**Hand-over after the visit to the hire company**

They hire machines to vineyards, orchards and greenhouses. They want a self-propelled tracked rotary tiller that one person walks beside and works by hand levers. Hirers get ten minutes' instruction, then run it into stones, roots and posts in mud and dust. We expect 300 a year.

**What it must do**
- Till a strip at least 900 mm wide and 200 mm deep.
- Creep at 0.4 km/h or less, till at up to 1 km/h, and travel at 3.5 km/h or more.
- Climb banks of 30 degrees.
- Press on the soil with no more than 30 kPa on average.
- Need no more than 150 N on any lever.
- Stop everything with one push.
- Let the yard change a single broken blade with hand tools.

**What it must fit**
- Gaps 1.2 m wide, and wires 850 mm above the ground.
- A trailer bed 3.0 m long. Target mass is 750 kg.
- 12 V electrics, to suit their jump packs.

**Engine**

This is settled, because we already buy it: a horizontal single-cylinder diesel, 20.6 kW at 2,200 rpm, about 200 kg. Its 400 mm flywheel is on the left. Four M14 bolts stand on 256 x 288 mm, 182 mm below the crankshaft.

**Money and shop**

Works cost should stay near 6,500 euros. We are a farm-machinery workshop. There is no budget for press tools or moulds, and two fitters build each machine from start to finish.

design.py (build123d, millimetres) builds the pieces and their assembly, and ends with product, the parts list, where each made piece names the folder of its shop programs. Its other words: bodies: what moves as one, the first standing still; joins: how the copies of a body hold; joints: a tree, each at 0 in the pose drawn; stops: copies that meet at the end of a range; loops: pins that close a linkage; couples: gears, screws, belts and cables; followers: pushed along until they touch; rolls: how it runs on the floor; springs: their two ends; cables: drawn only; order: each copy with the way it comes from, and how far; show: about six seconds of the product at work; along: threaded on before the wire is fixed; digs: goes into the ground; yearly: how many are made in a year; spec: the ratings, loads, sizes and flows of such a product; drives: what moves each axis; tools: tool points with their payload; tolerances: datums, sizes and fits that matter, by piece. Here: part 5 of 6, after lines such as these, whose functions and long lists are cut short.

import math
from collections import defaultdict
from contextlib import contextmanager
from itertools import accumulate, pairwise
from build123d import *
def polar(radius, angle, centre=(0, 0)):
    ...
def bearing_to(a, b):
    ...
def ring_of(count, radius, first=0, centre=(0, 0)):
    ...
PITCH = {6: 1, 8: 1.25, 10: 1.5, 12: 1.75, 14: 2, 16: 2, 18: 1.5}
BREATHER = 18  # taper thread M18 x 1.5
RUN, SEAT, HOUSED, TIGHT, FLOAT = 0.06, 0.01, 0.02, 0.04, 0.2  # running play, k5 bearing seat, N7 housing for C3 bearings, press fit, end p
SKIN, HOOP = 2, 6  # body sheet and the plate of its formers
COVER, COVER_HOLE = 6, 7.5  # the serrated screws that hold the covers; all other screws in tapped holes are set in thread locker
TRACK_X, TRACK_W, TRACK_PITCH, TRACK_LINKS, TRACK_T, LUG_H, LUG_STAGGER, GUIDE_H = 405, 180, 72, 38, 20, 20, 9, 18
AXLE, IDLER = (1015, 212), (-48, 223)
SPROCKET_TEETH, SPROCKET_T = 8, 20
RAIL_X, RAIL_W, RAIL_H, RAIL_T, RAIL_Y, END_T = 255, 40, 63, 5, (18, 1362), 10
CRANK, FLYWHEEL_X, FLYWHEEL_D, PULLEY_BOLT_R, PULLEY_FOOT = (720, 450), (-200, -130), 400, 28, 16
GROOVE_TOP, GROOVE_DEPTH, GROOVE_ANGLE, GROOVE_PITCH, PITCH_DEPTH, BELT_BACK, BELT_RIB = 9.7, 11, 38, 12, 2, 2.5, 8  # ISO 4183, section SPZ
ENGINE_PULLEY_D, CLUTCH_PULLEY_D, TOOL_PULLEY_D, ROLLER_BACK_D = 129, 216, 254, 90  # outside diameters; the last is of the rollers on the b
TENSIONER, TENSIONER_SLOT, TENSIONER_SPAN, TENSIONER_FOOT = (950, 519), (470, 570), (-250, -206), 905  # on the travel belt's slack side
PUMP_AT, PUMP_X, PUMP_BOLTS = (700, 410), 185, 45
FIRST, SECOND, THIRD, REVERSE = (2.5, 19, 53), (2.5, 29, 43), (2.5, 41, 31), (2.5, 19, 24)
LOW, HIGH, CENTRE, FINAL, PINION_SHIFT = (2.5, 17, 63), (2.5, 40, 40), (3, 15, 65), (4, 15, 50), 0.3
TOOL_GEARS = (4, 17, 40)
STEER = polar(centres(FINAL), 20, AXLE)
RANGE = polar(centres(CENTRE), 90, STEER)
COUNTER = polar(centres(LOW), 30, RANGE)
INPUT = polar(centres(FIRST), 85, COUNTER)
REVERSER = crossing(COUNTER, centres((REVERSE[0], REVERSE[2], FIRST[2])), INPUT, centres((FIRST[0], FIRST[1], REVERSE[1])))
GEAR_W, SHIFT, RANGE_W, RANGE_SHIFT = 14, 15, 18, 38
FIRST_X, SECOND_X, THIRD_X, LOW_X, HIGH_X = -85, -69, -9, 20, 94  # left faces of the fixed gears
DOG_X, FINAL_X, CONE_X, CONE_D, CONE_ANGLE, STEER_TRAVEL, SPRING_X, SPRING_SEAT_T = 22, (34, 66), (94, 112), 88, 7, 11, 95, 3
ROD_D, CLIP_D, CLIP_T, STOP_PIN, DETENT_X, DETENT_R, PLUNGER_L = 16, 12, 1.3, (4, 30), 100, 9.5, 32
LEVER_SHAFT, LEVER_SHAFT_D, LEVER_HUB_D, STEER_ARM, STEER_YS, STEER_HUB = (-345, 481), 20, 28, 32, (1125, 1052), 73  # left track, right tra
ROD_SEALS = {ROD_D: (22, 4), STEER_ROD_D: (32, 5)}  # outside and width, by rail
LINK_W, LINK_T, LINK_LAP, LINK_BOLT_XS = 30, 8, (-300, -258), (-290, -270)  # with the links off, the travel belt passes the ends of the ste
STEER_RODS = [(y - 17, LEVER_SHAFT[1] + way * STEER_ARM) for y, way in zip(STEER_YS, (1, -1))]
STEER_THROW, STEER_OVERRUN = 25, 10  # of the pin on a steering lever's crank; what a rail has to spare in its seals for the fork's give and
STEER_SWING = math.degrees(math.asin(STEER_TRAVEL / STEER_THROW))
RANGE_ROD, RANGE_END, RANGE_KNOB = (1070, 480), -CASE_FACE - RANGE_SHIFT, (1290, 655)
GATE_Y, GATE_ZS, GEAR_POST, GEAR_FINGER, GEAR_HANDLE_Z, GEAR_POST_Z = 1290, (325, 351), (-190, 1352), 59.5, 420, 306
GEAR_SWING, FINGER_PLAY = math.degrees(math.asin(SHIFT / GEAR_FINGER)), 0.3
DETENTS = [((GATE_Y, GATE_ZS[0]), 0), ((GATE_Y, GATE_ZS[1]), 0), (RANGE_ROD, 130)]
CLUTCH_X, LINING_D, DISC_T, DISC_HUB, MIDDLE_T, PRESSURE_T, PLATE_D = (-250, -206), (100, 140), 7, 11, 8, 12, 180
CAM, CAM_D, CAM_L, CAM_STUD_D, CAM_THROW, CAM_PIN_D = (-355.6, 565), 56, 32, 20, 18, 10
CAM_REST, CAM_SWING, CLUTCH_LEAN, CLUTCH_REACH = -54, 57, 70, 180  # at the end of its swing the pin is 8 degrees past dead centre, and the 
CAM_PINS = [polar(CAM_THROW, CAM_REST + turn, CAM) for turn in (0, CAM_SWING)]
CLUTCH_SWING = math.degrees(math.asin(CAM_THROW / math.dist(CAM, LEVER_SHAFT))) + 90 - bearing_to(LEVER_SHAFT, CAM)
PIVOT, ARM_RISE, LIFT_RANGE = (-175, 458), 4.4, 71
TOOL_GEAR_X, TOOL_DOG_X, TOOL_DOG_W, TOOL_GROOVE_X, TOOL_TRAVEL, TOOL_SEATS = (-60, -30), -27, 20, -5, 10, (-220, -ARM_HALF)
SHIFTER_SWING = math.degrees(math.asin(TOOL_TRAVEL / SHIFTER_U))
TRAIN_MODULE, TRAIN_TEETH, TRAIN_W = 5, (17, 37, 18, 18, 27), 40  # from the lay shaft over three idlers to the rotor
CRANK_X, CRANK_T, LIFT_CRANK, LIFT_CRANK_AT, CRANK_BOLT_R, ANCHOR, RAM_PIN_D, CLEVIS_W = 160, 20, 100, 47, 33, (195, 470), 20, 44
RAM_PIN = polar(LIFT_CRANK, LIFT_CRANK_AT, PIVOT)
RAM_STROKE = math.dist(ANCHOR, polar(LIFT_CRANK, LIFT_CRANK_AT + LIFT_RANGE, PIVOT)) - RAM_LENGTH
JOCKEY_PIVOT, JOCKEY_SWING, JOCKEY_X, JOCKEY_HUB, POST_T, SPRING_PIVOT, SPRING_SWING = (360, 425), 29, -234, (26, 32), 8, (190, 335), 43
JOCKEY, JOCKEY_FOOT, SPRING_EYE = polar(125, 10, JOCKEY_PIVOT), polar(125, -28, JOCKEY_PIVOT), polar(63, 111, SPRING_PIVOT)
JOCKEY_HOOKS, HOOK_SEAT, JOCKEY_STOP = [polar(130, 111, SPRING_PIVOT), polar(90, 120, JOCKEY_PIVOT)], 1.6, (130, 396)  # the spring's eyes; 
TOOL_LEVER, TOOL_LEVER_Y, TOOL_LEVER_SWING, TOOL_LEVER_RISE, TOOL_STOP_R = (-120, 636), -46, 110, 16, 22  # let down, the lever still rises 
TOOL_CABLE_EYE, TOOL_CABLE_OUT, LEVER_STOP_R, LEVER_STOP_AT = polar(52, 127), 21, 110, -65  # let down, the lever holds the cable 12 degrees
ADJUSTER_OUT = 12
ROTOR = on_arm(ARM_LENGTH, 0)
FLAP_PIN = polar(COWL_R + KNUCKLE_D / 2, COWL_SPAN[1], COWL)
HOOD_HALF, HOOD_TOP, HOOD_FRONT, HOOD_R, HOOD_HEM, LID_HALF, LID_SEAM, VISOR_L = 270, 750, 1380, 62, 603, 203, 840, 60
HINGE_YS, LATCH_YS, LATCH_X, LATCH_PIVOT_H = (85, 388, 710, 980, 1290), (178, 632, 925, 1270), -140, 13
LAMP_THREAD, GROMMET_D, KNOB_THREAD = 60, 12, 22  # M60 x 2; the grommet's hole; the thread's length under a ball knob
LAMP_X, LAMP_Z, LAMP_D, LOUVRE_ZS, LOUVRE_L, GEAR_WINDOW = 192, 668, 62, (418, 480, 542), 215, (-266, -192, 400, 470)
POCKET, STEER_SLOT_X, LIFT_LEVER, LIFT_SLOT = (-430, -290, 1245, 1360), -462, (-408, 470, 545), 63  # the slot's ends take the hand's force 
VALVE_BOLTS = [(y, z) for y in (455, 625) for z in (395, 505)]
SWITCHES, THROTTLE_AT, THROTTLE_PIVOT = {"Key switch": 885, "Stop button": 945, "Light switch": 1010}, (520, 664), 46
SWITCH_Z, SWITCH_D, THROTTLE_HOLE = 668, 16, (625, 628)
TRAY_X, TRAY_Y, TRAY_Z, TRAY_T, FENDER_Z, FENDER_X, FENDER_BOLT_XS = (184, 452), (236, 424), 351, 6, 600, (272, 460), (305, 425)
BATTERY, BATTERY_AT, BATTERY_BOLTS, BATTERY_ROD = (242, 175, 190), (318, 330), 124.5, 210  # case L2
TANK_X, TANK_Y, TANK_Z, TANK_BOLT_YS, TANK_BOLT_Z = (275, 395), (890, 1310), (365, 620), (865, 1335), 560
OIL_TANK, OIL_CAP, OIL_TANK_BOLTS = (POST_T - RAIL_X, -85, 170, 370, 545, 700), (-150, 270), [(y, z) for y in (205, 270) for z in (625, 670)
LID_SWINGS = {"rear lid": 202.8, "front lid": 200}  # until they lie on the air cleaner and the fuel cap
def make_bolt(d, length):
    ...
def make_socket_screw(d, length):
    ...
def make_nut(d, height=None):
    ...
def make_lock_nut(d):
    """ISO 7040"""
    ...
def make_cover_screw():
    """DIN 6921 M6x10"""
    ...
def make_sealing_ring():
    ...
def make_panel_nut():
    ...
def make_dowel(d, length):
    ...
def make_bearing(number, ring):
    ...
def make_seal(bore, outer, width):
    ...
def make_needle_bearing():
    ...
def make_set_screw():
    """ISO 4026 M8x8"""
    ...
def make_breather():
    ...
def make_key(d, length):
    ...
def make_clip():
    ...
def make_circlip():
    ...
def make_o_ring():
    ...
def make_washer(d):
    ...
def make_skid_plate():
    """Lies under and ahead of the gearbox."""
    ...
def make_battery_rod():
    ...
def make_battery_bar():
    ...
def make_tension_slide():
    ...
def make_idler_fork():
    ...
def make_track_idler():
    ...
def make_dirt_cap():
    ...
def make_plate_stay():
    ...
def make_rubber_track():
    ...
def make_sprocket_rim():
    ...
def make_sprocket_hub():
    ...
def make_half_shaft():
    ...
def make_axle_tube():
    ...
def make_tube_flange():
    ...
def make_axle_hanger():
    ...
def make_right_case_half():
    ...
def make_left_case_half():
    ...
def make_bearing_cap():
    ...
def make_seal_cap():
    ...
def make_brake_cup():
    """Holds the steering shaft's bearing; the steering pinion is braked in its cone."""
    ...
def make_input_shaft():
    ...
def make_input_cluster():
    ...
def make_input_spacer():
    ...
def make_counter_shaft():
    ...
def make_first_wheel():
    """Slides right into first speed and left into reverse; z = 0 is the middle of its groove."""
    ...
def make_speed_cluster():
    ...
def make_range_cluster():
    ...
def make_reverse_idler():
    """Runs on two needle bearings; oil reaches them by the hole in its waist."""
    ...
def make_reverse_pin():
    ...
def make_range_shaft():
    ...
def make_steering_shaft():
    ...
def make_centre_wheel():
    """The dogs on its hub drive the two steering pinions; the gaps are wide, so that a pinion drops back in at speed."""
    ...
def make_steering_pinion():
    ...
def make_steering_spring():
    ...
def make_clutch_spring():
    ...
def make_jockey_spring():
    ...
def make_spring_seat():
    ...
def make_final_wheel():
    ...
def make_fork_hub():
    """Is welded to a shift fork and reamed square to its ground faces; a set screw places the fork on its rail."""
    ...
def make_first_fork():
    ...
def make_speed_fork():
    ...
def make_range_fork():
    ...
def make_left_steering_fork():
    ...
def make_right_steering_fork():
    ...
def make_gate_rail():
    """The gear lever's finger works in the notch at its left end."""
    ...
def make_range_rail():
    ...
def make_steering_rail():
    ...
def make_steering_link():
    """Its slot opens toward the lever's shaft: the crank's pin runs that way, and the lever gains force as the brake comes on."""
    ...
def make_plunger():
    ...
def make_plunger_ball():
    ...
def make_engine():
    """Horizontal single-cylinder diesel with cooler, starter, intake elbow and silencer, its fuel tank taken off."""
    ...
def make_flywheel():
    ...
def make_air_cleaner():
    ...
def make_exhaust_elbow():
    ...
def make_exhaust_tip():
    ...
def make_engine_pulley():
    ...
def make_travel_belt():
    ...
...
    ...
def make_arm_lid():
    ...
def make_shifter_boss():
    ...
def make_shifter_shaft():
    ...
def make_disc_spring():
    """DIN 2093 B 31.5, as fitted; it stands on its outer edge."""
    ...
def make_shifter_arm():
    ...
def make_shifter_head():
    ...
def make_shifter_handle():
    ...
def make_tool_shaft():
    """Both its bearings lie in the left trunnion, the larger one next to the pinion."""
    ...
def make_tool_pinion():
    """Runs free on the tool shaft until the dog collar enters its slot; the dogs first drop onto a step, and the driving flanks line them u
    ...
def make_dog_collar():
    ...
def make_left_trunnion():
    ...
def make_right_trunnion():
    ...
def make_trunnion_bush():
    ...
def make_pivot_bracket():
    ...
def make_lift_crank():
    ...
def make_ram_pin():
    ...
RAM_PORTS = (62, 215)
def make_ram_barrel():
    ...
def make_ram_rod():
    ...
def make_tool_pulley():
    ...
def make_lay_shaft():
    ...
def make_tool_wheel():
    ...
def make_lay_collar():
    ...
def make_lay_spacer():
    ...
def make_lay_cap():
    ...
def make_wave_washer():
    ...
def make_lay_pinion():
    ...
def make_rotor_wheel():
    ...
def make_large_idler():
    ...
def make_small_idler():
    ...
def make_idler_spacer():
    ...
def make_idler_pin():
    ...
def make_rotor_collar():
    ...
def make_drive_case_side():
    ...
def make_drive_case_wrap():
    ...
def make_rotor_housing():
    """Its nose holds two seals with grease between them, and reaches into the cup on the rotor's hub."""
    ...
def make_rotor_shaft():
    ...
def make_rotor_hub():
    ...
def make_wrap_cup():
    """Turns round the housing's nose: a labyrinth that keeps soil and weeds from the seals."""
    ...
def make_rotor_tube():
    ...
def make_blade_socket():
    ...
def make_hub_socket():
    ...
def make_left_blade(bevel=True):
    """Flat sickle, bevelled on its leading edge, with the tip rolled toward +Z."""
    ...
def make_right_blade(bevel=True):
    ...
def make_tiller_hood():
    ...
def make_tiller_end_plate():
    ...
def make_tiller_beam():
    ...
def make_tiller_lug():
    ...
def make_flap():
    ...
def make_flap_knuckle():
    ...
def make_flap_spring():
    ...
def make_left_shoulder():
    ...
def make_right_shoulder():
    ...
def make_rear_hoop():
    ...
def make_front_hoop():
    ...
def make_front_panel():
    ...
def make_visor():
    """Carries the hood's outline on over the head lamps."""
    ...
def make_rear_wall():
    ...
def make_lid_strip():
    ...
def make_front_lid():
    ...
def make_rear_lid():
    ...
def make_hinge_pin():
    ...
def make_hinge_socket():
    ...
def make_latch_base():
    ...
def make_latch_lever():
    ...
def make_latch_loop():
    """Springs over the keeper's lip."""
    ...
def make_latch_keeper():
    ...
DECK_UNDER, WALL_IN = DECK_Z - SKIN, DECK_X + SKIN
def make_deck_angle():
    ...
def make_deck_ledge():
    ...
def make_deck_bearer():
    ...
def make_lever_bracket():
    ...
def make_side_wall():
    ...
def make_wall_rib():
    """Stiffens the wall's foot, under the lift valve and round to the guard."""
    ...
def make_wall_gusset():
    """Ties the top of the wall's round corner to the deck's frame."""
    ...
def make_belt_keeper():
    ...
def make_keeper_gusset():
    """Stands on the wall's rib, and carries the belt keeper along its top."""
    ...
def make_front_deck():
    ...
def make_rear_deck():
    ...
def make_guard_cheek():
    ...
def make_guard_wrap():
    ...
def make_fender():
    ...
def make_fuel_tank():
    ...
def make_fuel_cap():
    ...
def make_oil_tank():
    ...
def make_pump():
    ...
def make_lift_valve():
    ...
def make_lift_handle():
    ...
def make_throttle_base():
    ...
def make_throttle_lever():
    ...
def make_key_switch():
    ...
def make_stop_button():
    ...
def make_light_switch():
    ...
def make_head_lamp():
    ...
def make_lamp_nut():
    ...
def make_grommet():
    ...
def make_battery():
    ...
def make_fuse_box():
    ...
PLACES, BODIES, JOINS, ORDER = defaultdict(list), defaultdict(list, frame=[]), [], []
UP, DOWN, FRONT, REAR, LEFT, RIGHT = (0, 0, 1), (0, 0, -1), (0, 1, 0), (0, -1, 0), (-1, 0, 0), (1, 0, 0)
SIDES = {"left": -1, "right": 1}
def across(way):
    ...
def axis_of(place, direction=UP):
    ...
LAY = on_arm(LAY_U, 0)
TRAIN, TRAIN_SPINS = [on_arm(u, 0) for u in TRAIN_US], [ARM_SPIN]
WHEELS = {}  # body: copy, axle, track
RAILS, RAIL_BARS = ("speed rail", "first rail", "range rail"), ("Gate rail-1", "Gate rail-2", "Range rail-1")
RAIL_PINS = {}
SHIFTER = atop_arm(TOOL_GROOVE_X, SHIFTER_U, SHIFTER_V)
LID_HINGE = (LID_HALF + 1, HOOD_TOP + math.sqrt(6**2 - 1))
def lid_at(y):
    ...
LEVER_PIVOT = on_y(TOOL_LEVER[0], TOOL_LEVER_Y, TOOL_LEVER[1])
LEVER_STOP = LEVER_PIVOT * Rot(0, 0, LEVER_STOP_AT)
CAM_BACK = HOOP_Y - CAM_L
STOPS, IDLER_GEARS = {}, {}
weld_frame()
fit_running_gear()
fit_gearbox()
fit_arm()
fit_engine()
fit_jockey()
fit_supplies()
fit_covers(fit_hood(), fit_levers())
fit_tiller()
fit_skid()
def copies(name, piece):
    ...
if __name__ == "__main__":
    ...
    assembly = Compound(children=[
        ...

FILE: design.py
        *copies("Bearing 6205 inner ring", make_bearing(6205, "inner")),  # Bearing 6205 inner ring
        *copies("Bearing 6205 outer ring", make_bearing(6205, "outer")),  # Bearing 6205 outer ring
        *copies("Dirt cap", make_dirt_cap()),  # Dirt cap
        *copies("Bolt M16x30", make_bolt(16, 30)),  # Bolt M16x30
        *copies("Plate stay", make_plate_stay()),  # Plate stay
        *copies("Bolt M10x20", make_bolt(10, 20)),  # Bolt M10x20
        *copies("Idler fork", make_idler_fork()),  # Idler fork
        *copies("Tension slide", make_tension_slide()),  # Tension slide
        *copies("Track idler", make_track_idler()),  # Track idler
        *copies("Bolt M16x110", make_bolt(16, 110)),  # Bolt M16x110
        *copies("Nut M16", make_nut(16)),  # Nut M16
        *copies("Right case half", make_right_case_half()),  # Right case half
        *copies("Dowel 8x20", make_dowel(8, 20)),  # Dowel 8x20
        *copies("Sealing ring", make_sealing_ring()),  # Sealing ring
        *copies("Bolt M12x16", make_bolt(12, 16)),  # Bolt M12x16
        *copies("Axle tube", make_axle_tube()),  # Axle tube
        *copies("Tube flange", make_tube_flange()),  # Tube flange
        *copies("Axle hanger", make_axle_hanger()),  # Axle hanger
        *copies("Bearing 6208 inner ring", make_bearing(6208, "inner")),  # Bearing 6208 inner ring
        *copies("Bearing 6208 outer ring", make_bearing(6208, "outer")),  # Bearing 6208 outer ring
        *copies("Half shaft", make_half_shaft()),  # Half shaft
        *copies("Seal 55x80x10", make_seal(55, 80, 10)),  # Seal 55x80x10
        *copies("Bolt M12x30", make_bolt(12, 30)),  # Bolt M12x30
        *copies("Steering rail", make_steering_rail()),  # Steering rail
        *copies("Right steering fork", make_right_steering_fork()),  # Right steering fork
        *copies("Final wheel", make_final_wheel()),  # Final wheel
        *copies("Washer M12", make_washer(12)),  # Washer M12
        *copies("Bolt M12x25", make_bolt(12, 25)),  # Bolt M12x25
        *copies("Bearing cap", make_bearing_cap()),  # Bearing cap
        *copies("Bolt M8x25", make_bolt(8, 25)),  # Bolt M8x25
        *copies("Steering pinion", make_steering_pinion()),  # Steering pinion
        *copies("Steering spring", make_steering_spring()),  # Steering spring
        *copies("Spring seat", make_spring_seat()),  # Spring seat
        *copies("Brake cup", make_brake_cup()),  # Brake cup
        *copies("Bearing 6206 inner ring", make_bearing(6206, "inner")),  # Bearing 6206 inner ring
        *copies("Bearing 6206 outer ring", make_bearing(6206, "outer")),  # Bearing 6206 outer ring
        *copies("Counter shaft", make_counter_shaft()),  # Counter shaft
        *copies("Key 8x7x125", make_key(25, 125)),  # Key 8x7x125
        *copies("Range shaft", make_range_shaft()),  # Range shaft
        *copies("Key 8x7x90", make_key(25, 90)),  # Key 8x7x90
        *copies("Range cluster", make_range_cluster()),  # Range cluster
        *copies("Range fork", make_range_fork()),  # Range fork
        *copies("Fork hub", make_fork_hub()),  # Fork hub
        *copies("Range rail", make_range_rail()),  # Range rail
        *copies("Set screw M8x8", make_set_screw()),  # Set screw M8x8
        *copies("Steering shaft", make_steering_shaft()),  # Steering shaft
        *copies("Centre wheel", make_centre_wheel()),  # Centre wheel
        *copies("Input shaft", make_input_shaft()),  # Input shaft
        *copies("Key 8x7x56", make_key(25, 56)),  # Key 8x7x56
        *copies("Input cluster", make_input_cluster()),  # Input cluster
        *copies("Input spacer", make_input_spacer()),  # Input spacer
        *copies("Speed cluster", make_speed_cluster()),  # Speed cluster
        *copies("Speed fork", make_speed_fork()),  # Speed fork
        *copies("Gate rail", make_gate_rail()),  # Gate rail
        *copies("First wheel", make_first_wheel()),  # First wheel
        *copies("First fork", make_first_fork()),  # First fork
        *copies("Left case half", make_left_case_half()),  # Left case half
        *copies("Reverse pin", make_reverse_pin()),  # Reverse pin
        *copies("Clip", make_clip()),  # Clip
        *copies("Reverse idler", make_reverse_idler()),  # Reverse idler
        *copies("Needle bearing", make_needle_bearing()),  # Needle bearing
        *copies("Left steering fork", make_left_steering_fork()),  # Left steering fork
        *copies("Socket screw M8x25", make_socket_screw(8, 25)),  # Socket screw M8x25
        *copies("Seal cap", make_seal_cap()),  # Seal cap
        *copies("Seal 25x42x6", make_seal(25, 42, 6)),  # Seal 25x42x6
        *copies("Seal 16x22x4", make_seal(16, 22, 4)),  # Seal 16x22x4
        *copies("Seal 24x32x5", make_seal(24, 32, 5)),  # Seal 24x32x5
        *copies("Dowel 4x30", make_dowel(4, 30)),  # Dowel 4x30
        *copies("Plunger", make_plunger()),  # Plunger
        *copies("Plunger ball", make_plunger_ball()),  # Plunger ball
        *copies("Range arm", make_range_arm()),  # Range arm
        *copies("Bolt M8x20", make_bolt(8, 20)),  # Bolt M8x20
        *copies("Pressure plate", make_pressure_plate()),  # Pressure plate
        *copies("Clutch disc", make_clutch_disc()),  # Clutch disc
        *copies("Middle plate", make_middle_plate()),  # Middle plate
        *copies("Clutch pulley", make_clutch_pulley()),  # Clutch pulley
        *copies("Bearing 6204 inner ring", make_bearing(6204, "inner")),  # Bearing 6204 inner ring
        *copies("Bearing 6204 outer ring", make_bearing(6204, "outer")),  # Bearing 6204 outer ring
        *copies("Clutch spacer", make_clutch_spacer()),  # Clutch spacer
        *copies("Washer M8", make_washer(8)),  # Washer M8
        *copies("Bolt M8x16", make_bolt(8, 16)),  # Bolt M8x16
        *copies("Clutch sleeve", make_clutch_sleeve()),  # Clutch sleeve
        *copies("Clutch spring", make_clutch_spring()),  # Clutch spring
        *copies("Clutch spider", make_clutch_spider()),  # Clutch spider
        *copies("Release button", make_release_button()),  # Release button
        *copies("Nut M8", make_nut(8)),  # Nut M8
        *copies("Bolt M8x130", make_bolt(8, 130)),  # Bolt M8x130
        *copies("Breather", make_breather()),  # Breather
        *copies("Bolt M12x35", make_bolt(12, 35)),  # Bolt M12x35
        *copies("Bolt M16x40", make_bolt(16, 40)),  # Bolt M16x40
        *copies("Locknut M16", make_lock_nut(16)),  # Locknut M16
        *copies("Sprocket hub", make_sprocket_hub()),  # Sprocket hub
        *copies("Sprocket rim", make_sprocket_rim()),  # Sprocket rim
        *copies("Rubber track", make_rubber_track()),  # Rubber track
        *copies("Arm wrap", make_arm_wrap()),  # Arm wrap
        *copies("Arm side", make_arm_side()),  # Arm side
        *copies("Arm flange", make_arm_flange()),  # Arm flange
        *copies("Lay cap", make_lay_cap()),  # Lay cap
        *copies("Wave washer", make_wave_washer()),  # Wave washer
        *copies("Lay spacer", make_lay_spacer()),  # Lay spacer
        *copies("Lay pinion", make_lay_pinion()),  # Lay pinion
        *copies("Tool wheel", make_tool_wheel()),  # Tool wheel
        *copies("Lay shaft", make_lay_shaft()),  # Lay shaft
        *copies("Lay collar", make_lay_collar()),  # Lay collar
        *copies("Right trunnion", make_right_trunnion()),  # Right trunnion
        *copies("Pivot bracket", make_pivot_bracket()),  # Pivot bracket
        *copies("Trunnion bush", make_trunnion_bush()),  # Trunnion bush
        *copies("Left trunnion", make_left_trunnion()),  # Left trunnion
        *copies("Bearing 6207 inner ring", make_bearing(6207, "inner")),  # Bearing 6207 inner ring
        *copies("Bearing 6207 outer ring", make_bearing(6207, "outer")),  # Bearing 6207 outer ring
        *copies("Tool shaft", make_tool_shaft()),  # Tool shaft
        *copies("Seal 45x62x8", make_seal(45, 62, 8)),  # Seal 45x62x8
        *copies("Tool pinion", make_tool_pinion()),  # Tool pinion
        *copies("Circlip", make_circlip()),  # Circlip
        *copies("Key 8x7x40", make_key(25, 40)),  # Key 8x7x40
        *copies("Dog collar", make_dog_collar()),  # Dog collar
        *copies("Dowel 8x26", make_dowel(8, 26)),  # Dowel 8x26
        *copies("Lift crank", make_lift_crank()),  # Lift crank
        *copies("Bolt M8x35", make_bolt(8, 35)),  # Bolt M8x35
        *copies("Shifter shaft", make_shifter_shaft()),  # Shifter shaft
        *copies("Shifter arm", make_shifter_arm()),  # Shifter arm
        *copies("Dowel 10x50", make_dowel(10, 50)),  # Dowel 10x50
        *copies("O-ring", make_o_ring()),  # O-ring
        *copies("Arm lid", make_arm_lid()),  # Arm lid
        *copies("Shifter boss", make_shifter_boss()),  # Shifter boss
        *copies("Bolt M6x16", make_bolt(6, 16)),  # Bolt M6x16
        *copies("Disc spring", make_disc_spring()),  # Disc spring
        *copies("Shifter head", make_shifter_head()),  # Shifter head
        *copies("Shifter handle", make_shifter_handle()),  # Shifter handle
        *copies("Ball knob", make_ball_knob()),  # Ball knob
        *copies("Washer M6", make_washer(6)),  # Washer M6
        *copies("Bolt M6x12", make_bolt(6, 12)),  # Bolt M6x12
        *copies("Drive case wrap", make_drive_case_wrap()),  # Drive case wrap
        *copies("Drive case side", make_drive_case_side()),  # Drive case side
        *copies("Drive case flange", make_drive_case_flange()),  # Drive case flange
        *copies("Rotor housing", make_rotor_housing()),  # Rotor housing
        *copies("Bearing 30209 inner ring", make_bearing(30209, "inner")),  # Bearing 30209 inner ring
        *copies("Bearing 30209 outer ring", make_bearing(30209, "outer")),  # Bearing 30209 outer ring
        *copies("Bolt M12x12", make_bolt(12, 12)),  # Bolt M12x12
        *copies("Rotor collar", make_rotor_collar()),  # Rotor collar
        *copies("Rotor wheel", make_rotor_wheel()),  # Rotor wheel
        *copies("Rotor shaft", make_rotor_shaft()),  # Rotor shaft
        *copies("Small idler", make_small_idler()),  # Small idler
        *copies("Bearing NJ205 inner ring", make_bearing("NJ205", "inner")),  # Bearing NJ205 inner ring
        *copies("Bearing NJ205 outer ring", make_bearing("NJ205", "outer")),  # Bearing NJ205 outer ring
        *copies("Idler spacer", make_idler_spacer()),  # Idler spacer
        *copies("Idler pin", make_idler_pin()),  # Idler pin
        *copies("Large idler", make_large_idler()),  # Large idler
        *copies("Tool pulley", make_tool_pulley()),  # Tool pulley
        *copies("Ram barrel", make_ram_barrel()),  # Ram barrel
        *copies("Ram rod", make_ram_rod()),  # Ram rod
        *copies("Ram pin", make_ram_pin()),  # Ram pin
        *copies("Engine", make_engine()),  # Engine
        *copies("Flywheel", make_flywheel()),  # Flywheel
        *copies("Air cleaner", make_air_cleaner()),  # Air cleaner
        *copies("Bolt M14x35", make_bolt(14, 35)),  # Bolt M14x35
        *copies("Engine pulley", make_engine_pulley()),  # Engine pulley
        *copies("Tensioner axle", make_tensioner_axle()),  # Tensioner axle
        *copies("Tensioner roller", make_tensioner_roller()),  # Tensioner roller
        *copies("Bearing 6202 inner ring", make_bearing(6202, "inner")),  # Bearing 6202 inner ring
        *copies("Bearing 6202 outer ring", make_bearing(6202, "outer")),  # Bearing 6202 outer ring
        *copies("Tensioner spacer", make_tensioner_spacer()),  # Tensioner spacer
        *copies("Travel belt", make_travel_belt()),  # Travel belt
        *copies("Steering link", make_steering_link()),  # Steering link
        *copies("Guide plate", make_guide_plate()),  # Guide plate
        *copies("Belt guide", make_belt_guide()),  # Belt guide
        *copies("Pump", make_pump()),  # Pump
        *copies("Jockey hub", make_jockey_hub()),  # Jockey hub
        *copies("Jockey arm", make_jockey_arm()),  # Jockey arm
        *copies("Jockey axle", make_jockey_axle()),  # Jockey axle
        *copies("Jockey roller", make_jockey_roller()),  # Jockey roller
        *copies("Jockey spacer", make_jockey_spacer()),  # Jockey spacer
        *copies("Spring lever", make_spring_lever()),  # Spring lever
        *copies("Cable adjuster", make_cable_adjuster()),  # Cable adjuster
        *copies("Jockey spring", make_jockey_spring()),  # Jockey spring
        *copies("Oil tank", make_oil_tank()),  # Oil tank
        *copies("Fuse box", make_fuse_box()),  # Fuse box
        *copies("Cover screw", make_cover_screw()),  # Cover screw
        *copies("Battery", make_battery()),  # Battery
        *copies("Battery rod", make_battery_rod()),  # Battery rod
        *copies("Battery bar", make_battery_bar()),  # Battery bar
        *copies("Locknut M6", make_lock_nut(6)),  # Locknut M6
        *copies("Fender", make_fender()),  # Fender
        *copies("Rear hoop", make_rear_hoop()),  # Rear hoop
        *copies("Left shoulder", make_left_shoulder()),  # Left shoulder
        *copies("Right shoulder", make_right_shoulder()),  # Right shoulder
        *copies("Front hoop", make_front_hoop()),  # Front hoop
        *copies("Clutch stud", make_clutch_stud()),  # Clutch stud
        *copies("Lid strip", make_lid_strip()),  # Lid strip
        *copies("Deck ledge", make_deck_ledge()),  # Deck ledge
        *copies("Deck angle", make_deck_angle()),  # Deck angle
        *copies("Deck bearer", make_deck_bearer()),  # Deck bearer
        *copies("Lever bracket", make_lever_bracket()),  # Lever bracket
        *copies("Side wall", make_side_wall()),  # Side wall
        *copies("Wall rib", make_wall_rib()),  # Wall rib
        *copies("Keeper gusset", make_keeper_gusset()),  # Keeper gusset
        *copies("Belt keeper", make_belt_keeper()),  # Belt keeper
        *copies("Wall gusset", make_wall_gusset()),  # Wall gusset
        *copies("Lift valve", make_lift_valve()),  # Lift valve
        *copies("Lift handle", make_lift_handle()),  # Lift handle
        *copies("Bolt M10x12", make_bolt(10, 12)),  # Bolt M10x12
        *copies("Rear wall", make_rear_wall()),  # Rear wall
        *copies("Lever block", make_lever_block()),  # Lever block
        *copies("Lever cable stop", make_lever_cable_stop()),  # Lever cable stop
        *copies("Dowel 8x24", make_dowel(8, 24)),  # Dowel 8x24
        *copies("Tool lever plate", make_tool_lever_plate()),  # Tool lever plate
        *copies("Tool lever rod", make_tool_lever_rod()),  # Tool lever rod
        *copies("Long grip", make_long_grip()),  # Long grip
        *copies("Pivot bush", make_pivot_bush()),  # Pivot bush
        *copies("Bolt M10x25", make_bolt(10, 25)),  # Bolt M10x25
        *copies("Bolt M10x16", make_bolt(10, 16)),  # Bolt M10x16
        *copies("Tool belt", make_tool_belt()),  # Tool belt
        *copies("Exhaust elbow", make_exhaust_elbow()),  # Exhaust elbow
        *copies("Exhaust tip", make_exhaust_tip()),  # Exhaust tip

        *copies("Bolt M6x25", make_bolt(6, 25)),  # Bolt M6x25
        *copies("Clutch cam", make_clutch_cam()),  # Clutch cam
        *copies("Clutch rod", make_clutch_rod()),  # Clutch rod
        *copies("Steering hub", make_steering_hub()),  # Steering hub
        *copies("Steering crank", make_steering_crank()),  # Steering crank
        *copies("Lever rod", make_lever_rod()),  # Lever rod
        *copies("Clutch hub", make_clutch_hub()),  # Clutch hub
        *copies("Clutch finger", make_clutch_finger()),  # Clutch finger
        *copies("Clutch crank", make_clutch_crank()),  # Clutch crank
        *copies("Lever shaft", make_lever_shaft()),  # Lever shaft
        *copies("Dowel 10x24", make_dowel(10, 24)),  # Dowel 10x24
        *copies("Gear post", make_gear_post()),  # Gear post
        *copies("Gear sleeve", make_gear_sleeve()),  # Gear sleeve
        *copies("Gear finger", make_gear_finger()),  # Gear finger
        *copies("Gear handle", make_gear_handle()),  # Gear handle
        *copies("Gear gate", make_gear_gate()),  # Gear gate
        *copies("Bolt M10x30", make_bolt(10, 30)),  # Bolt M10x30
        *copies("Front panel", make_front_panel()),  # Front panel
        *copies("Visor", make_visor()),  # Visor
        *copies("Grip", make_grip()),  # Grip
        *copies("Head lamp", make_head_lamp()),  # Head lamp
        *copies("Lamp nut", make_lamp_nut()),  # Lamp nut
        *copies("Guard cheek", make_guard_cheek()),  # Guard cheek
        *copies("Guard wrap", make_guard_wrap()),  # Guard wrap
        *copies("Locknut M8", make_lock_nut(8)),  # Locknut M8
        *copies("Rear deck", make_rear_deck()),  # Rear deck
        *copies("Front deck", make_front_deck()),  # Front deck
        *copies("Key switch", make_key_switch()),  # Key switch
        *copies("Panel nut", make_panel_nut()),  # Panel nut
        *copies("Stop button", make_stop_button()),  # Stop button
        *copies("Light switch", make_light_switch()),  # Light switch
        *copies("Throttle base", make_throttle_base()),  # Throttle base
        *copies("Throttle lever", make_throttle_lever()),  # Throttle lever
        *copies("Grommet", make_grommet()),  # Grommet
        *copies("Range pull", make_range_pull()),  # Range pull
        *copies("Bolt M6x20", make_bolt(6, 20)),  # Bolt M6x20
        *copies("Fuel tank", make_fuel_tank()),  # Fuel tank
        *copies("Fuel cap", make_fuel_cap()),  # Fuel cap
        *copies("Rear lid", make_rear_lid()),  # Rear lid
        *copies("Front lid", make_front_lid()),  # Front lid
        *copies("Hinge pin", make_hinge_pin()),  # Hinge pin
        *copies("Hinge socket", make_hinge_socket()),  # Hinge socket
        *copies("Latch keeper", make_latch_keeper()),  # Latch keeper
        *copies("Latch base", make_latch_base()),  # Latch base
        *copies("Latch lever", make_latch_lever()),  # Latch lever
        *copies("Latch loop", make_latch_loop()),  # Latch loop
        *copies("Rotor hub", make_rotor_hub()),  # Rotor hub
        *copies("Wrap cup", make_wrap_cup()),  # Wrap cup
        *copies("Rotor tube", make_rotor_tube()),  # Rotor tube
        *copies("Blade socket", make_blade_socket()),  # Blade socket
        *copies("Left blade", make_left_blade()),  # Left blade
        *copies("Locknut M10", make_lock_nut(10)),  # Locknut M10
        *copies("Right blade", make_right_blade()),  # Right blade
        *copies("Hub socket", make_hub_socket()),  # Hub socket
        *copies("Bolt M10x80", make_bolt(10, 80)),  # Bolt M10x80
        *copies("Tiller hood", make_tiller_hood()),  # Tiller hood
        *copies("Tiller end plate", make_tiller_end_plate()),  # Tiller end plate
        *copies("Tiller beam", make_tiller_beam()),  # Tiller beam
        *copies("Tiller lug", make_tiller_lug()),  # Tiller lug
        *copies("Flap knuckle", make_flap_knuckle()),  # Flap knuckle
        *copies("Flap", make_flap()),  # Flap
        *copies("Flap spring", make_flap_spring()),  # Flap spring
        *copies("Bolt M8x110", make_bolt(8, 110)),  # Bolt M8x110
        *copies("Skid plate", make_skid_plate()),  # Skid plate
    ])


BLACK, GREEN, CREAM, GREY, BRIGHT = "black paint", "#1f9a38 paint", "#efe6c4 paint", "dark grey paint", "zinc steel"
MILD, SHEET, C45, ALLOY, CASED, SPRING = "mild steel S235", "steel DC01", "steel C45", "alloy steel 42CrMo4", "case-hardening steel 16MnCr5", "spring steel"
MADE = {
    (MILD, BLACK): "Frame rail, Cross member, Tail member, Track beam, Track plate, Tension guide, Tension plate, Rail end, Tail plate, Engine bearer, Ram anchor, "
                   "Jockey post, Jockey stud, Jockey cable stop, Guide lug, Wall stay, Skid bar, Tensioner post, Gear lever lug, Tank post, Tray riser, Battery tray, Battery wall, Battery bar, "
                   "Idler fork, Tension slide, Plate stay, Dirt cap, Axle tube, Tube flange, Axle hanger, Arm wrap, Arm side, Arm flange, Arm lid, Shifter boss, "
                   "Left trunnion, Right trunnion, Pivot bracket, Lift crank, Lay cap, Drive case wrap, Drive case side, Drive case flange, Rotor housing, "
                   "Wrap cup, Jockey arm, Spring lever, Jockey hub, Lever block, Lever cable stop, Tool lever plate, Tool lever rod, Range arm",
    ("structural steel S355", BLACK): "Rotor hub, Rotor tube, Blade socket, Hub socket, Skid plate",
    (C45, BLACK): "Sprocket rim, Sprocket hub",
    ("cast iron", BLACK): "Track roller, Track idler",
    (SPRING, BLACK): "Left blade, Right blade",
    ("cast iron", GREY): "Right case half, Left case half, Bearing cap, Seal cap, Brake cup",
    ("cast iron", "cast iron"): "Engine pulley, Tool pulley, Clutch pulley, Middle plate, Pressure plate",
    (ALLOY, "steel"): "Half shaft, Steering shaft, Tool shaft, Lay shaft, Rotor shaft, Gate rail, Range rail, Steering rail, "
                      "First fork, Speed fork, Range fork, Left steering fork, Right steering fork, Shifter shaft",
    (ALLOY, BRIGHT): "Clutch finger, Gear finger",
    ("structural steel S355", BRIGHT): "Lever rod, Clutch rod, Gear handle, Shifter handle",
    (C45, BRIGHT): "Lever shaft, Gear post",
    ("stainless steel 304", "stainless steel"): "Exhaust elbow, Exhaust tip",
    (CASED, "steel"): "Input shaft, Counter shaft, Range shaft, Input cluster, First wheel, Speed cluster, Range cluster, Reverse idler, Centre wheel, "
                      "Steering pinion, Final wheel, Tool pinion, Tool wheel, Dog collar, Reverse pin, Lay pinion, Large idler, Small idler, Rotor wheel",
    (C45, "steel"): "Wheel axle, Jockey axle, Tensioner axle, Ram pin, Release button, Idler pin",
    (MILD, "steel"): "Input spacer, Spring seat, Clutch spacer, Clutch sleeve, Lay spacer, Lay collar, Rotor collar, Shifter arm, Fork hub, Idler spacer, Jockey spacer, Tensioner spacer",
    (MILD, BRIGHT): "Clutch spider, Jockey roller, Tensioner roller, Pivot bush, Steering hub, Clutch hub, Steering crank, Steering link, Clutch crank, Clutch cam, Gear sleeve, Gear gate, "
                    "Range pull, Shifter head, Belt keeper, Guide plate, Belt guide",
    (SPRING, "blackened steel"): "Steering spring, Clutch spring, Jockey spring",
    ("phosphor bronze", "bronze"): "Trunnion bush",
    (SHEET, GREEN): "Left shoulder, Right shoulder, Rear lid, Front lid, Rear wall, Front panel, Visor, Side wall, Rear deck, Front deck, Fender",
    (MILD, GREEN): "Rear hoop, Front hoop, Lid strip, Deck angle, Deck ledge, Deck bearer, Lever bracket, Clutch stud, Wall rib, Wall gusset, Keeper gusset, Tiller hood, Tiller end plate, Tiller beam, Tiller lug, Flap, Flap knuckle",
    (SHEET, CREAM): "Guard cheek, Guard wrap",
}


def thread(d, start, end, male=False, pitch=None):
    return {"male": male, "d": d, "pitch": pitch or PITCH[d], "from": list(start), "to": list(end)}


def bought(name, material, finish, grams=None, **words):
    return {"bought": name, "material": material, "finish": finish, **({"grams": grams} if grams else {}), **words}


def standard(name):
    kind, size = name.split()[:2]
    if kind == "Bearing":
        names = {"30209": "tapered roller bearing 30209", "NJ205": "cylindrical roller bearing NJ205 C3"}
        return bought(names.get(size, f"ball bearing {size}-2RS C3"), "bearing steel 100Cr6", "steel")
    return {"Bolt": {"bought": f"ISO4017 {size}"}, "Nut": {"bought": f"ISO4032 {size}"}, "Locknut": {"bought": f"ISO7040 {size}"}, "Dowel": {"bought": f"ISO2338 {size}"},
            "Washer": bought(f"large washer {'DIN 9021' if size == 'M6' else 'DIN 440'} {size}", MILD, BRIGHT),
            "Key": bought(f"parallel key DIN 6885 A {size}", C45, "steel"),
            "Seal": bought(f"{'rod' if size.startswith(tuple(f'{d}x' for d in ROD_SEALS)) else 'rotary shaft'} seal {size} NBR", "rubber NBR", "black rubber")}[kind]


DIESEL = "diesel motor 20.6 kW at 2200 rpm, single cylinder, with 12 V starter, generator, fuel lift pump, fuel solenoid, silencer and oil-bath air cleaner"
RAM = f"hydraulic cylinder 50/25, stroke {RAM_STROKE:.0f}, 16 MPa, pulling, with clevis ends and a breather"
VALVE = "hand-lever hydraulic valve (raise, hold, throttled lowering), spring-centred, with 12 MPa relief"
THROTTLE, LATCH, HINGE = "friction throttle lever for Bowden cable", "toggle latch with spring-wire loop", "weld-on bullet hinge 12 x 76"
PLUNGER, TANK = "spring ball plunger M10, heavy spring 66 to 104 N", "diesel fuel tank 12 l with tap, straps and vented cap"
SWITCH_THREAD = [thread(SWITCH_D, (0, 0, 0), (0, 0, -14), True, 1.5)]
BOUGHT = {
    "Engine": bought(DIESEL, "cast iron", GREY, 152000, threads=[thread(8, (PUMP_X, y, PUMP_AT[1] - CRANK[1]), (PUMP_X - 18, y, PUMP_AT[1] - CRANK[1])) for y in (PUMP_AT[0] - CRANK[0] + way * PUMP_BOLTS for way in (-1, 1))]),
    "Flywheel": bought(DIESEL, "cast iron", "#a5231c paint", 46000, threads=[thread(12, (*p, FLYWHEEL_X[0]), (*p, FLYWHEEL_X[0] + 24)) for p in ring_of(3, PULLEY_BOLT_R)]),
    "Air cleaner": bought(DIESEL, SHEET, BLACK, 2500),
    "Rubber track": bought(f"rubber track {TRACK_W} x {TRACK_PITCH} x {TRACK_LINKS} with steel cores", "rubber NR", "#26282a rubber", 26000),
    "Travel belt": bought("banded wedge belt, 3 cogged ribs of section XPZ, datum length 1600", "rubber CR", "black rubber"),
    "Tool belt": bought("banded wedge belt, 6 cogged ribs of section XPZ", "rubber CR", "black rubber"),
    "Clutch disc": bought("clutch friction disc 140 x 100 with splined hub", C45, "#6b5a48 paint", 330),
    "Needle bearing": bought("drawn cup needle bearing HK1616", "bearing steel 100Cr6", "steel", 15),
    "Breather": bought("breather plug M18x1.5, taper thread, with baffle and filter", MILD, BRIGHT, threads=[thread(BREATHER, (0, 0, 2), (0, 0, -10), True)]),
    "Pump": bought("hydraulic gear pump 2 cm3, 16 MPa, two-bolt flange", "aluminium A356", "aluminium", 2200),
    "Oil tank": bought("hydraulic oil tank 4 l with suction filter and breather cap", SHEET, BLACK, 4200, threads=[thread(8, (POST_T - RAIL_X, *p), (POST_T - RAIL_X + 15, *p)) for p in OIL_TANK_BOLTS]),
    "Ram barrel": bought(RAM, C45, "#b3201a paint", 3600), "Ram rod": bought(RAM, C45, "chrome", 1200),
    "Lift valve": bought(VALVE, "cast iron", BLACK, 6500, threads=[thread(10, (WALL_IN, *p), (WALL_IN + 12, *p)) for p in VALVE_BOLTS]), "Lift handle": bought(VALVE, MILD, BRIGHT, 210),
    "Throttle base": bought(THROTTLE, "zinc", BLACK, 260), "Throttle lever": bought(THROTTLE, "zinc", BLACK, 90),
    "Fuel tank": bought(TANK, SHEET, "#1560c8 paint", 5500), "Fuel cap": bought(TANK, SHEET, BLACK, 90),
    "Battery": bought("lead-acid starter battery 12 V 60 Ah, case L2", "PP", "black plastic", 15000),
    "Fuse box": bought("fuse box 12 V, 30 A and 15 A, with charge regulator", "PA6", "black plastic", 220),
    "Key switch": bought("key switch 12 V 30 A, off-run-start", "zinc", "chrome", 90, threads=SWITCH_THREAD),
    "Stop button": bought("latching stop button 12 V 10 A, normally closed", "PA6", "#c0281e plastic", 45, threads=SWITCH_THREAD),
    "Light switch": bought("pull switch 12 V 10 A", "PA6", "black plastic", 30, threads=SWITCH_THREAD),
    "Panel nut": {"bought": "ISO4035 M16x1.5"}, "Battery rod": {"bought": f"ROD M6x{BATTERY_ROD}"},
    "Cover screw": bought("serrated flange screw DIN 6921 M6x10", "bolt steel 23MnB4", BRIGHT, threads=[thread(COVER, (0, 0, 0), (0, 0, -10), True)]),
    "Cable adjuster": bought("Bowden cable adjuster M8", MILD, BRIGHT, threads=[thread(8, (0, 0, 0), (0, 0, -ADJUSTER_OUT - POST_T), True)]),
    "Disc spring": bought("disc spring DIN 2093 B 31.5, free height 2.15", SPRING, "blackened steel"),
    "Wave washer": bought("wave washer for a bearing of 62, 0.5 thick, free height 3.5", SPRING, "blackened steel", 3),
    "Sealing ring": bought("sealing ring DIN 7603 A 12x18", "copper", "copper"),
    "Head lamp": bought("LED head lamp 12 V 9 W, panel mount M60", "PC", "#dfe3e6 plastic", 130, threads=[thread(LAMP_THREAD, (0, 0, -SKIN), (0, 0, -16), True, 2)]),
    "Lamp nut": bought("ring nut M60x2", "PA6", "black plastic", threads=[thread(LAMP_THREAD, (0, 0, 0), (0, 0, 10), pitch=2)]),
    "Grommet": bought("cable grommet for a hole of 12 in sheet of 2", "rubber EPDM", "black rubber"),
    "Hinge pin": bought(HINGE, MILD, GREEN), "Hinge socket": bought(HINGE, MILD, GREEN),
    "Latch base": bought(LATCH, MILD, BRIGHT), "Latch lever": bought(LATCH, MILD, BRIGHT), "Latch loop": bought(LATCH, SPRING, BRIGHT, flexible=True), "Latch keeper": bought("toggle latch keeper", MILD, BRIGHT),
    "Plunger": bought(PLUNGER, C45, "blackened steel", threads=[thread(10, (0, 0, 0), (0, 0, PLUNGER_L), True)]), "Plunger ball": bought(PLUNGER, "bearing steel 100Cr6", "steel"),
    "Flap spring": bought("torsion spring, wire 2.2, bore 10, wound up 45 degrees", SPRING, BRIGHT),
    "Grip": bought("lever grip, bore 12", "rubber", "black rubber"), "Long grip": bought("lever grip, bore 16", "rubber", "black rubber"),
    "Ball knob": bought("ball knob 38, tapped M14", "PA6", "black plastic", threads=[thread(KNOB_BORE, (0, 0, 2), (0, 0, -17.5))]),
    "Clip": {"bought": "DIN6799 12"}, "Circlip": bought("circlip DIN 471 30x1.5", SPRING, "blackened steel", flexible=True),
    "O-ring": {"bought": "ORING 12x2"}, "Socket screw M8x25": {"bought": "ISO4762 M8x25"}, "Set screw M8x8": {"bought": "ISO4026 M8x8"},
}
PIECES = {name: {"folder": name.lower().replace(" ", "_"), "material": material, "finish": finish} for (material, finish), names in MADE.items() for name in names.split(", ")}
PIECES.update({name: BOUGHT.get(name) or standard(name) for name in PLACES if name not in PIECES})


def joint(name, kind, on, at, axis=RIGHT, span=None, **words):
    return {"name": name, "type": kind, "on": on, "moves": name, "at": list(at), "axis": list(axis), **({"range": list(span)} if span else {}), **words}


def shaft_joint(name, centre, on="frame", span=None, x=0, **words):
    return joint(name, "hinge", on, (x, *centre), RIGHT, span, **words)


def slider(name, on, centre, span, way=1, **words):
    return joint(name, "slide", on, (0, *centre), across(way), span, **words)


def stop(name, at, *between):
    return {"joint": name, "at": at, "between": list(between)}


def coupled(follows, drive, ratio, *between):
    return {"follows": follows, "drive": drive, "ratio": ratio, "between": list(between)}


def gears(follows, drive, driver_teeth, follower_teeth, *between):
    return coupled(follows, drive, -driver_teeth / follower_teeth, *between)


def belted(follows, drive, driver, follower, loop, **words):
    return {"follows": follows, "drive": drive, "between": [follower, driver], "belt": loop, **words}


def pressed(name, toward, *between):
    return {"joint": name, "between": list(between), **({"toward": toward} if toward else {"pushed": True})}


def lever_axis(y):
    return LEVER_SHAFT[0], y, LEVER_SHAFT[1]


RELEASE = (INPUT[1] - LEVER_SHAFT[1]) * math.sin(math.radians(CLUTCH_SWING))
LATCHES = {f"latch {k + 1}": y for k, y in enumerate(LATCH_YS)}
JOINTS = [
    shaft_joint("crank", CRANK), shaft_joint("input shaft", INPUT),
    shaft_joint("clutch pulley", INPUT, "input shaft", x=CLUTCH_X[1], holds_by=["Clutch disc-2", "Clutch pulley-1"]), slider("release", "clutch pulley", INPUT, (0, RELEASE + FLOAT)),
    slider("inner disc", "input shaft", INPUT, (0, RELEASE), after={"clutch lever": CAM_SWING}), slider("middle plate", "clutch pulley", INPUT, (0, RELEASE), after={"clutch lever": CAM_SWING, "inner disc": RELEASE}),
    slider("outer disc", "input shaft", INPUT, (0, RELEASE), after={"clutch lever": CAM_SWING, "inner disc": RELEASE, "middle plate": RELEASE}),
    shaft_joint("reverse idler", REVERSER, x=FIRST_X), shaft_joint("counter shaft", COUNTER), shaft_joint("range shaft", RANGE), shaft_joint("steering shaft", STEER),
    slider("speed cluster", "counter shaft", COUNTER, (-2 * SHIFT, 0)), slider("first wheel", "counter shaft", COUNTER, (-SHIFT, SHIFT)), slider("range cluster", "range shaft", RANGE, (0, RANGE_SHIFT)),
    slider("speed rail", "frame", DETENTS[0][0], (-2 * SHIFT, 0), holds_by=["Plunger ball-1", "Gate rail-1"]),
    slider("first rail", "frame", DETENTS[1][0], (-SHIFT, SHIFT), holds_by=["Plunger ball-2", "Gate rail-2"]),
    slider("range rail", "frame", RANGE_ROD, (0, RANGE_SHIFT), holds_by=["Plunger ball-3", "Range rail-1"]),
    *(joint(f"{rail} ball", "slide", "frame", (DETENT_X, *polar(DETENT_R, side, centre)), (0, *polar(1, side)), (0, 1.5)) for rail, (centre, side) in zip(RAILS, DETENTS)),
    joint("gear lever", "turn-slide", "frame", (*GEAR_POST, GEAR_POST_Z), UP, range={"turn": [-2 * GEAR_SWING, 0], "slide": [0, GEAR_LIFT]}, after={"gear lever.turn": -GEAR_SWING},
          holds_by="hand"),  # let go, it lies in the gate's slot, and the detent holds the rail that it is in
    joint("clutch lever", "hinge", "frame", (CAM[0], CAM_BACK, CAM[1]), REAR, (0, CAM_SWING), holds_by=["Dowel 10x24-1", "Clutch crank-1"]),
    joint("clutch crank", "hinge", "frame", lever_axis(INPUT[0]), FRONT, (0, CLUTCH_SWING)),
    *(entry for (side, way), y, rod_at in zip(SIDES.items(), STEER_YS, STEER_RODS) for entry in (
        joint(f"{side} lever", "hinge", "frame", lever_axis(y), REAR, (0, STEER_SWING), holds_by="hand"), slider(f"{side} fork", "frame", rod_at, (0, STEER_TRAVEL), way),
        slider(f"{side} pinion", "steering shaft", STEER, (0, STEER_TRAVEL), way), shaft_joint(f"{side} axle", AXLE, x=way * TRACK_X))),
    *(joint(body, "hinge", "frame", at) for body, (_, at, _) in WHEELS.items()),
    shaft_joint("lift", PIVOT, span=(0, LIFT_RANGE)), shaft_joint("tool shaft", PIVOT, "lift"), shaft_joint("tool pinion", PIVOT, "lift", x=TOOL_GEAR_X[0]), shaft_joint("lay shaft", LAY, "lift"), shaft_joint("rotor", ROTOR, "lift"),
    *(shaft_joint(f"idler {k}", TRAIN[k], "lift") for k in IDLER_GEARS),
    slider("dog collar", "tool shaft", PIVOT, (0, TOOL_TRAVEL)),
    joint("shifter", "hinge", "lift", SHIFTER.position, axis_of(SHIFTER, DOWN), (0, SHIFTER_SWING), holds_by=["Disc spring-1", "Shifter boss-1"]),
    shaft_joint("flap", FLAP_PIN, "lift", (-60, 0), holds_by="load"),
    shaft_joint("ram barrel", ANCHOR, x=CRANK_X + CRANK_T / 2, span=(-10, 10)),
    joint("ram rod", "slide", "ram barrel", (CRANK_X + CRANK_T / 2, *RAM_PIN), (0, *polar(1, bearing_to(ANCHOR, RAM_PIN))), (0, RAM_STROKE)),
    joint("tool lever", "hinge", "frame", (TOOL_LEVER[0], TOOL_LEVER_Y, TOOL_LEVER[1]), FRONT, (0, TOOL_LEVER_SWING), holds_by=["Tool lever plate-1", "Dowel 8x24-1"]),
    shaft_joint("spring lever", SPRING_PIVOT, span=(-SPRING_SWING, 0), x=JOCKEY_X),
    shaft_joint("jockey", JOCKEY_PIVOT, span=(-JOCKEY_SWING, 0), x=JOCKEY_X), shaft_joint("jockey roller", JOCKEY, "jockey", x=sum(JOCKEY_SPAN) / 2),
    shaft_joint("tensioner roller", TENSIONER, x=sum(TENSIONER_SPAN) / 2),
    joint("lift lever", "hinge", "frame", LIFT_LEVER, FRONT, (-20, 20), holds_by=["Lift handle-1", "Lift valve-1"]),
    shaft_joint("throttle", (THROTTLE_AT[0], THROTTLE_AT[1] + THROTTLE_PIVOT), span=(0, 60), x=-HOOD_HALF - 22, holds_by=["Throttle lever-1", "Throttle base-1"]),
    *(joint(lid, "hinge", "frame", (LID_HINGE[0], y, LID_HINGE[1]), FRONT, (0, LID_SWINGS[lid]), after={name: 60 for name, at in LATCHES.items() if lid_at(at) == lid}) for lid, y in (("rear lid", HINGE_YS[0]), ("front lid", HINGE_YS[-1]))),
    *(joint(name, "hinge", lid_at(y), (LATCH_X, y, HOOD_TOP + LATCH_PIVOT_H), FRONT, (0, 60), holds_by=[f"Latch loop-{k + 1}", f"Latch keeper-{k + 1}"]) for k, (name, y) in enumerate(LATCHES.items())),
]
SIDE_COPY = {"right": 1, "left": 2}  # the gearbox is built from its right half


def cable(d, finish, *points):
    """Points are (x, y, z) on the frame, or (body, x, y, z); at each the cable heads from the point before to the point after."""
    places = [Vector(p[-3:]) for p in points]
    ways = [((b - a).normalized() if a != b else Vector()) + ((c - b).normalized() if b != c else Vector()) for a, b, c in zip(places[:1] + places, places, places[1:] + places[-1:])]
    return {"d": d, "finish": finish, "through": [[p[0] if len(p) > 3 else "frame", list(place), list(way.normalized())] for p, place, way in zip(points, places, ways)]}


def switch_back(name):
    return 40 - HOOD_HALF, SWITCHES[name], SWITCH_Z


def pump_port(way):
    return PUMP_X + 45, PUMP_AT[0], PUMP_AT[1] + way * 54


PLUS, MINUS = ((BATTERY_AT[0] + way * (BATTERY[0] / 2 - 25), BATTERY_AT[1] + BATTERY[1] / 2 - 22, TRAY_Z + TRAY_T + BATTERY[2] - 3) for way in (-1, 1))
KEY, STOP, LIGHT = map(switch_back, SWITCHES)
LEFT_LAMP, RIGHT_LAMP = ((way * LAMP_X, HOOD_FRONT - 32, LAMP_Z) for way in (-1, 1))
RAM_PORT = ("ram barrel", *(PLACES["Ram barrel"][0] * Pos(RAM_PORTS[1], 42)).position)
RED, DARK, HOSE = "#c0281e plastic", "black plastic", "black rubber"

# Electrics: one 12 V rail from the battery (60 Ah), which the flywheel generator (15 A) charges through the regulator in the fuse box.
# Starter (2 kW, 400 A peak): the two 35 mm2 leads, by its own solenoid; the engine block is the return. All else lies behind the 30 A fuse and the key switch, the lamps also behind 15 A.
# Starter solenoid (20 A): the key's start contact. Fuel solenoid (2 A, energised to run): key, then stop button, so that either stops the engine and every drive.
# Lamps (2 x 9 W): key, then light switch, with an earth lead back to the block. Tracks, rotor and lift are worked by hand levers: no drivers, encoders or board.
CABLES = [
    cable(11, RED, PLUS, (222, 405, 572), (215, 470, 600), (190, 700, 640), (110, 805, 665), (-10, 815, 665)),
    cable(11, DARK, MINUS, (400, 390, 574), (300, 385, 577), (190, 378, 572), (145, 380, 510), (108, 380, 495)),
    cable(5, RED, PLUS, (212, 380, 566), (212, 270, 566), (235, 215, 535), (280, 214, 478), (305, 214, 470)),
    cable(7, DARK, (135, 570, 540), (180, 545, 560), (238, 440, 585), (245, 260, 582), (280, 215, 540), (320, 215, 515), (322, 215, 492)),
    cable(5, RED, (360, 215, 492), (350, 212, 530), (245, 212, 595), (225, 400, 690), (195, 760, 715), (0, 785, 725), (-175, 820, 715), (-200, 875, 680), KEY),
    cable(4, RED, KEY, (-195, 872, 688), (-150, 825, 678), (-110, 815, 665)),
    cable(3, RED, KEY, (-208, 897, 668), (-208, 933, 668), STOP),
    cable(3, RED, STOP, (-190, 948, 685), (-110, 960, 700), (110, 940, 690), (160, 820, 610), (160, 765, 555)),
    cable(3, RED, KEY, (-195, 905, 652), (-195, 990, 652), LIGHT),
    cable(3, RED, LIGHT, (-190, 1030, 695), (-150, 1200, 715), (-175, 1315, 695), LEFT_LAMP),
    cable(6, DARK, LEFT_LAMP, (-150, 1318, 690), (150, 1318, 690), RIGHT_LAMP),
    cable(3, DARK, RIGHT_LAMP, (200, 1300, 665), (200, 900, 640), (176, 800, 590), (172, 780, 555)),
    # Lift hoses, which pass over the tool belt so that it comes off without them: suction, pressure, return, cylinder; then fuel feed and return
    cable(20, HOSE, (-110, OIL_TANK[3], 570), (-104, 392, 574), (-60, 404, 584), (140, 400, 600), (205, 490, 570), (230, 630, 545), (230, 692, 505), pump_port(1)),
    cable(13, HOSE, pump_port(-1), (218, 680, 329), (198, 600, 325), (160, 500, 332), (0, 485, 335), (-150, 488, 345), (-200, 492, 400), (-216, 512, 500), (-235, 532, 562), (-280, 548, 582), (-380, 565, 582), (-428, 570, 566), (-440, 570, 520)),
    cable(13, HOSE, (-440, 510, 520), (-428, 510, 566), (-380, 505, 582), (-280, 480, 582), (-215, 445, 585), (-185, 405, 590), (-180, OIL_TANK[3], 590)),
    cable(13, HOSE, (-440, 540, 520), (-428, 540, 566), (-380, 535, 582), (-270, 505, 580), (-205, 470, 545), (-175, 430, 440), (-100, 330, 340), (80, 262, 332), (145, 160, 350), (146, 40, 390), (165, -25, 425), RAM_PORT),
    cable(9, HOSE, (TANK_X[0], 950, 390), (240, 930, 390), (212, 850, 420), (PUMP_X, 795, 440)),
    cable(7, HOSE, (150, 740, 555), (165, 790, 585), (200, 890, 592), (240, 950, 592), (TANK_X[0], 960, 590)),
    cable(5, DARK, (-288, 578, 660), (-296, 600, 640), (-288, *THROTTLE_HOLE), (-HOOD_HALF, *THROTTLE_HOLE), (-250, *THROTTLE_HOLE), (-215, 660, 668), (-120, 715, 720), (105, 720, 720), (158, 700, 640), (160, 690, 555)),
    cable(4.5, DARK, ("tool lever", *(LEVER_PIVOT * Pos(*polar(6.5, LEVER_STOP_AT, TOOL_CABLE_EYE), TOOL_CABLE_OUT)).position),
          *(tuple((LEVER_STOP * Pos(r, 0, TOOL_CABLE_OUT)).position) for r in (LEVER_STOP_R - 20, LEVER_STOP_R, LEVER_STOP_R + 25, LEVER_STOP_R + 38)),
          (-48, -45, 474), (-60, 5, 468), (-125, 50, 462), (-205, 48, 425), *((JOCKEY_X + POST_T / 2, JOCKEY_STOP[0] + y, JOCKEY_STOP[1]) for y in (-50, -32, 0, 8)),
          ("spring lever", JOCKEY_X + POST_T / 2, *polar(18, 180, SPRING_EYE))),
]


def at_work(seconds, crank, moves=None):
    """Forward in third speed, low range, with the rotor turning."""
    pairs = [(0, *(d - 2 * PITCH_DEPTH for d in (ENGINE_PULLEY_D, CLUTCH_PULLEY_D))), THIRD, LOW, CENTRE, FINAL]
    sprocket = crank * math.prod(driver / follower for _, driver, follower in pairs)
    return {"move": {"crank": -crank, "roll": round(sprocket / 360 * SPROCKET_TEETH * TRACK_PITCH), **(moves or {})}, "seconds": seconds, "steady": True}


product = {
    "name": "Tracked orchard cultivator with rotary tiller",
    "yearly": 300,
    "pieces": PIECES,
    "bodies": dict(BODIES),
    "joins": JOINS,
    "joints": JOINTS,
    "stops": [
        stop("speed rail", 0, RAIL_PINS["speed rail"][0], "Left case half-1"), stop("speed rail", -2 * SHIFT, RAIL_PINS["speed rail"][1], "Right case half-1"),
        stop("first rail", SHIFT, RAIL_PINS["first rail"][0], "Left case half-1"), stop("first rail", -SHIFT, RAIL_PINS["first rail"][1], "Right case half-1"),
        stop("range rail", RANGE_SHIFT, "Range arm-1", "Left case half-1"), stop("range rail", 0, RAIL_PINS["range rail"][0], "Right case half-1"),
        stop("gear lever.slide", 0, "Gear sleeve-1", "Gear gate-1"), stop("gear lever.slide", GEAR_LIFT, "Gear sleeve-1", STOPS["gear lever"]),
        stop("clutch lever", 0, "Dowel 10x24-1", "Clutch crank-1"), stop("clutch lever", CAM_SWING, "Dowel 10x24-1", "Clutch crank-1"),
        stop("outer disc", 0, "Clutch disc-2", "Clutch pulley-1"), stop("middle plate", 0, "Middle plate-1", "Clutch disc-2"), stop("inner disc", 0, "Clutch disc-1", "Middle plate-1"),
        stop("inner disc", RELEASE, "Clutch disc-1", "Pressure plate-1"), stop("middle plate", RELEASE, "Middle plate-1", "Clutch disc-1"), stop("outer disc", RELEASE, "Clutch disc-2", "Middle plate-1"),
        *(entry for side, k in SIDE_COPY.items() for entry in (
            stop(f"{side} lever", 0, f"Lever rod-{k}", "Front deck-1"), stop(f"{side} pinion", 0, f"Steering pinion-{k}", "Centre wheel-1"), stop(f"{side} pinion", STEER_TRAVEL, f"Steering pinion-{k}", f"Brake cup-{k}"))),
        stop("dog collar", 0, "Dog collar-1", "Tool pinion-1"), stop("dog collar", TOOL_TRAVEL, "Dog collar-1", "Circlip-2"),
        stop("tool lever", 0, "Tool lever plate-1", "Dowel 8x24-1"), stop("tool lever", TOOL_LEVER_SWING, "Tool lever plate-1", "Dowel 8x24-1"),
        stop("jockey", -JOCKEY_SWING, "Jockey arm-1", "Frame rail-1"),
        stop("flap", 0, "Flap-1", "Tiller hood-1"),
        stop("rear lid", 0, "Rear lid-1", "Rear hoop-1"), stop("front lid", 0, "Front lid-1", "Front hoop-1"),
        stop("rear lid", LID_SWINGS["rear lid"], "Rear lid-1", "Air cleaner-1"), stop("front lid", LID_SWINGS["front lid"], "Front lid-1", "Fuel cap-1"),
    ],
    "loops": [{"between": ["ram rod", "lift"], "at": [CRANK_X + CRANK_T / 2, *RAM_PIN], "axis": list(RIGHT)},
              {"type": "slot", "between": ["clutch crank", "clutch lever"], "at": [CAM_PINS[0][0], CAM_BACK - 4, CAM_PINS[0][1]], "axis": list(FRONT), "along": list(UP)},
              *({"type": "slot", "between": [f"{side} fork", f"{side} lever"], "at": [LEVER_SHAFT[0], y - LINK_T / 2, LEVER_SHAFT[1] - way * STEER_THROW], "axis": list(FRONT), "along": list(UP)}
                for (side, way), (y, _) in zip(SIDES.items(), STEER_RODS))],

    "couples": [
        belted("input shaft", "crank", "Engine pulley-1", "Clutch pulley-1", "Travel belt-1"),
        belted("tensioner roller", "crank", "Engine pulley-1", "Tensioner roller-1", "Travel belt-1", crossed=True),
        gears("reverse idler", "input shaft", FIRST[1], REVERSE[1], "Reverse idler-1", "Input shaft-1"),
        gears("counter shaft", "input shaft", *THIRD[1:], "Speed cluster-1", "Input cluster-1"),
        gears("range shaft", "counter shaft", *LOW[1:], "Range cluster-1", "Counter shaft-1"),
        gears("steering shaft", "range shaft", *CENTRE[1:], "Centre wheel-1", "Range shaft-1"),
        *(gears(f"{side} axle", "steering shaft", *FINAL[1:], f"Final wheel-{k}", f"Steering pinion-{k}") for side, k in SIDE_COPY.items()),
        *(belted(body, f"{side} axle", f"Sprocket rim-{3 - SIDE_COPY[side]}", wheel, f"Rubber track-{3 - SIDE_COPY[side]}") for body, (wheel, _, side) in WHEELS.items()),
        belted("tool shaft", "crank", "Engine pulley-1", "Tool pulley-1", "Tool belt-1"),
        belted("jockey roller", "crank", "Engine pulley-1", "Jockey roller-1", "Tool belt-1", crossed=True),
        coupled("tool pinion", "tool shaft", 1, "Tool pinion-1", "Dog collar-1"), coupled("dog collar", "shifter", TOOL_TRAVEL / SHIFTER_SWING, "Dog collar-1", "Dowel 10x50-1"),
        coupled("speed rail", "gear lever.turn", SHIFT / GEAR_SWING, "Gate rail-1", "Gear finger-1"), coupled("speed cluster", "speed rail", 1, "Speed cluster-1", "Speed fork-1"),
        coupled("first wheel", "first rail", 1, "First wheel-1", "First fork-1"), coupled("range cluster", "range rail", 1, "Range cluster-1", "Range fork-1"),
        gears("lay shaft", "tool pinion", *TOOL_GEARS[1:], "Tool wheel-1", "Tool pinion-1"),
        *(gears(follower, driver, *teeth, b, a) for (driver, follower), teeth, (a, b) in zip(pairwise(["lay shaft", "idler 1", "idler 2", "idler 3", "rotor"]), pairwise(TRAIN_TEETH),
                                                                                           pairwise(["Lay pinion-1", *(IDLER_GEARS[k] for k in (1, 2, 3)), "Rotor wheel-1"]))),
        # The cable pulls the spring lever, whose spring carries the jockey along
        *({"follows": body, "drive": "tool lever", "ratio": -swing / TOOL_LEVER_SWING, "cable": True} for body, swing in (("spring lever", SPRING_SWING), ("jockey", JOCKEY_SWING))),
    ],
    "followers": [
        pressed("release", -1, STOPS["release"], "Clutch finger-1"),
        pressed("first rail", 0, "Gate rail-2", "Gear finger-1"),
        *(pressed(f"{rail} ball", -1, f"Plunger ball-{k + 1}", bar) for k, (rail, bar) in enumerate(zip(RAILS, RAIL_BARS))),
        *(pressed(f"{side} pinion", -1, f"Steering pinion-{k}", f"{side.capitalize()} steering fork-1") for side, k in SIDE_COPY.items()),
    ],
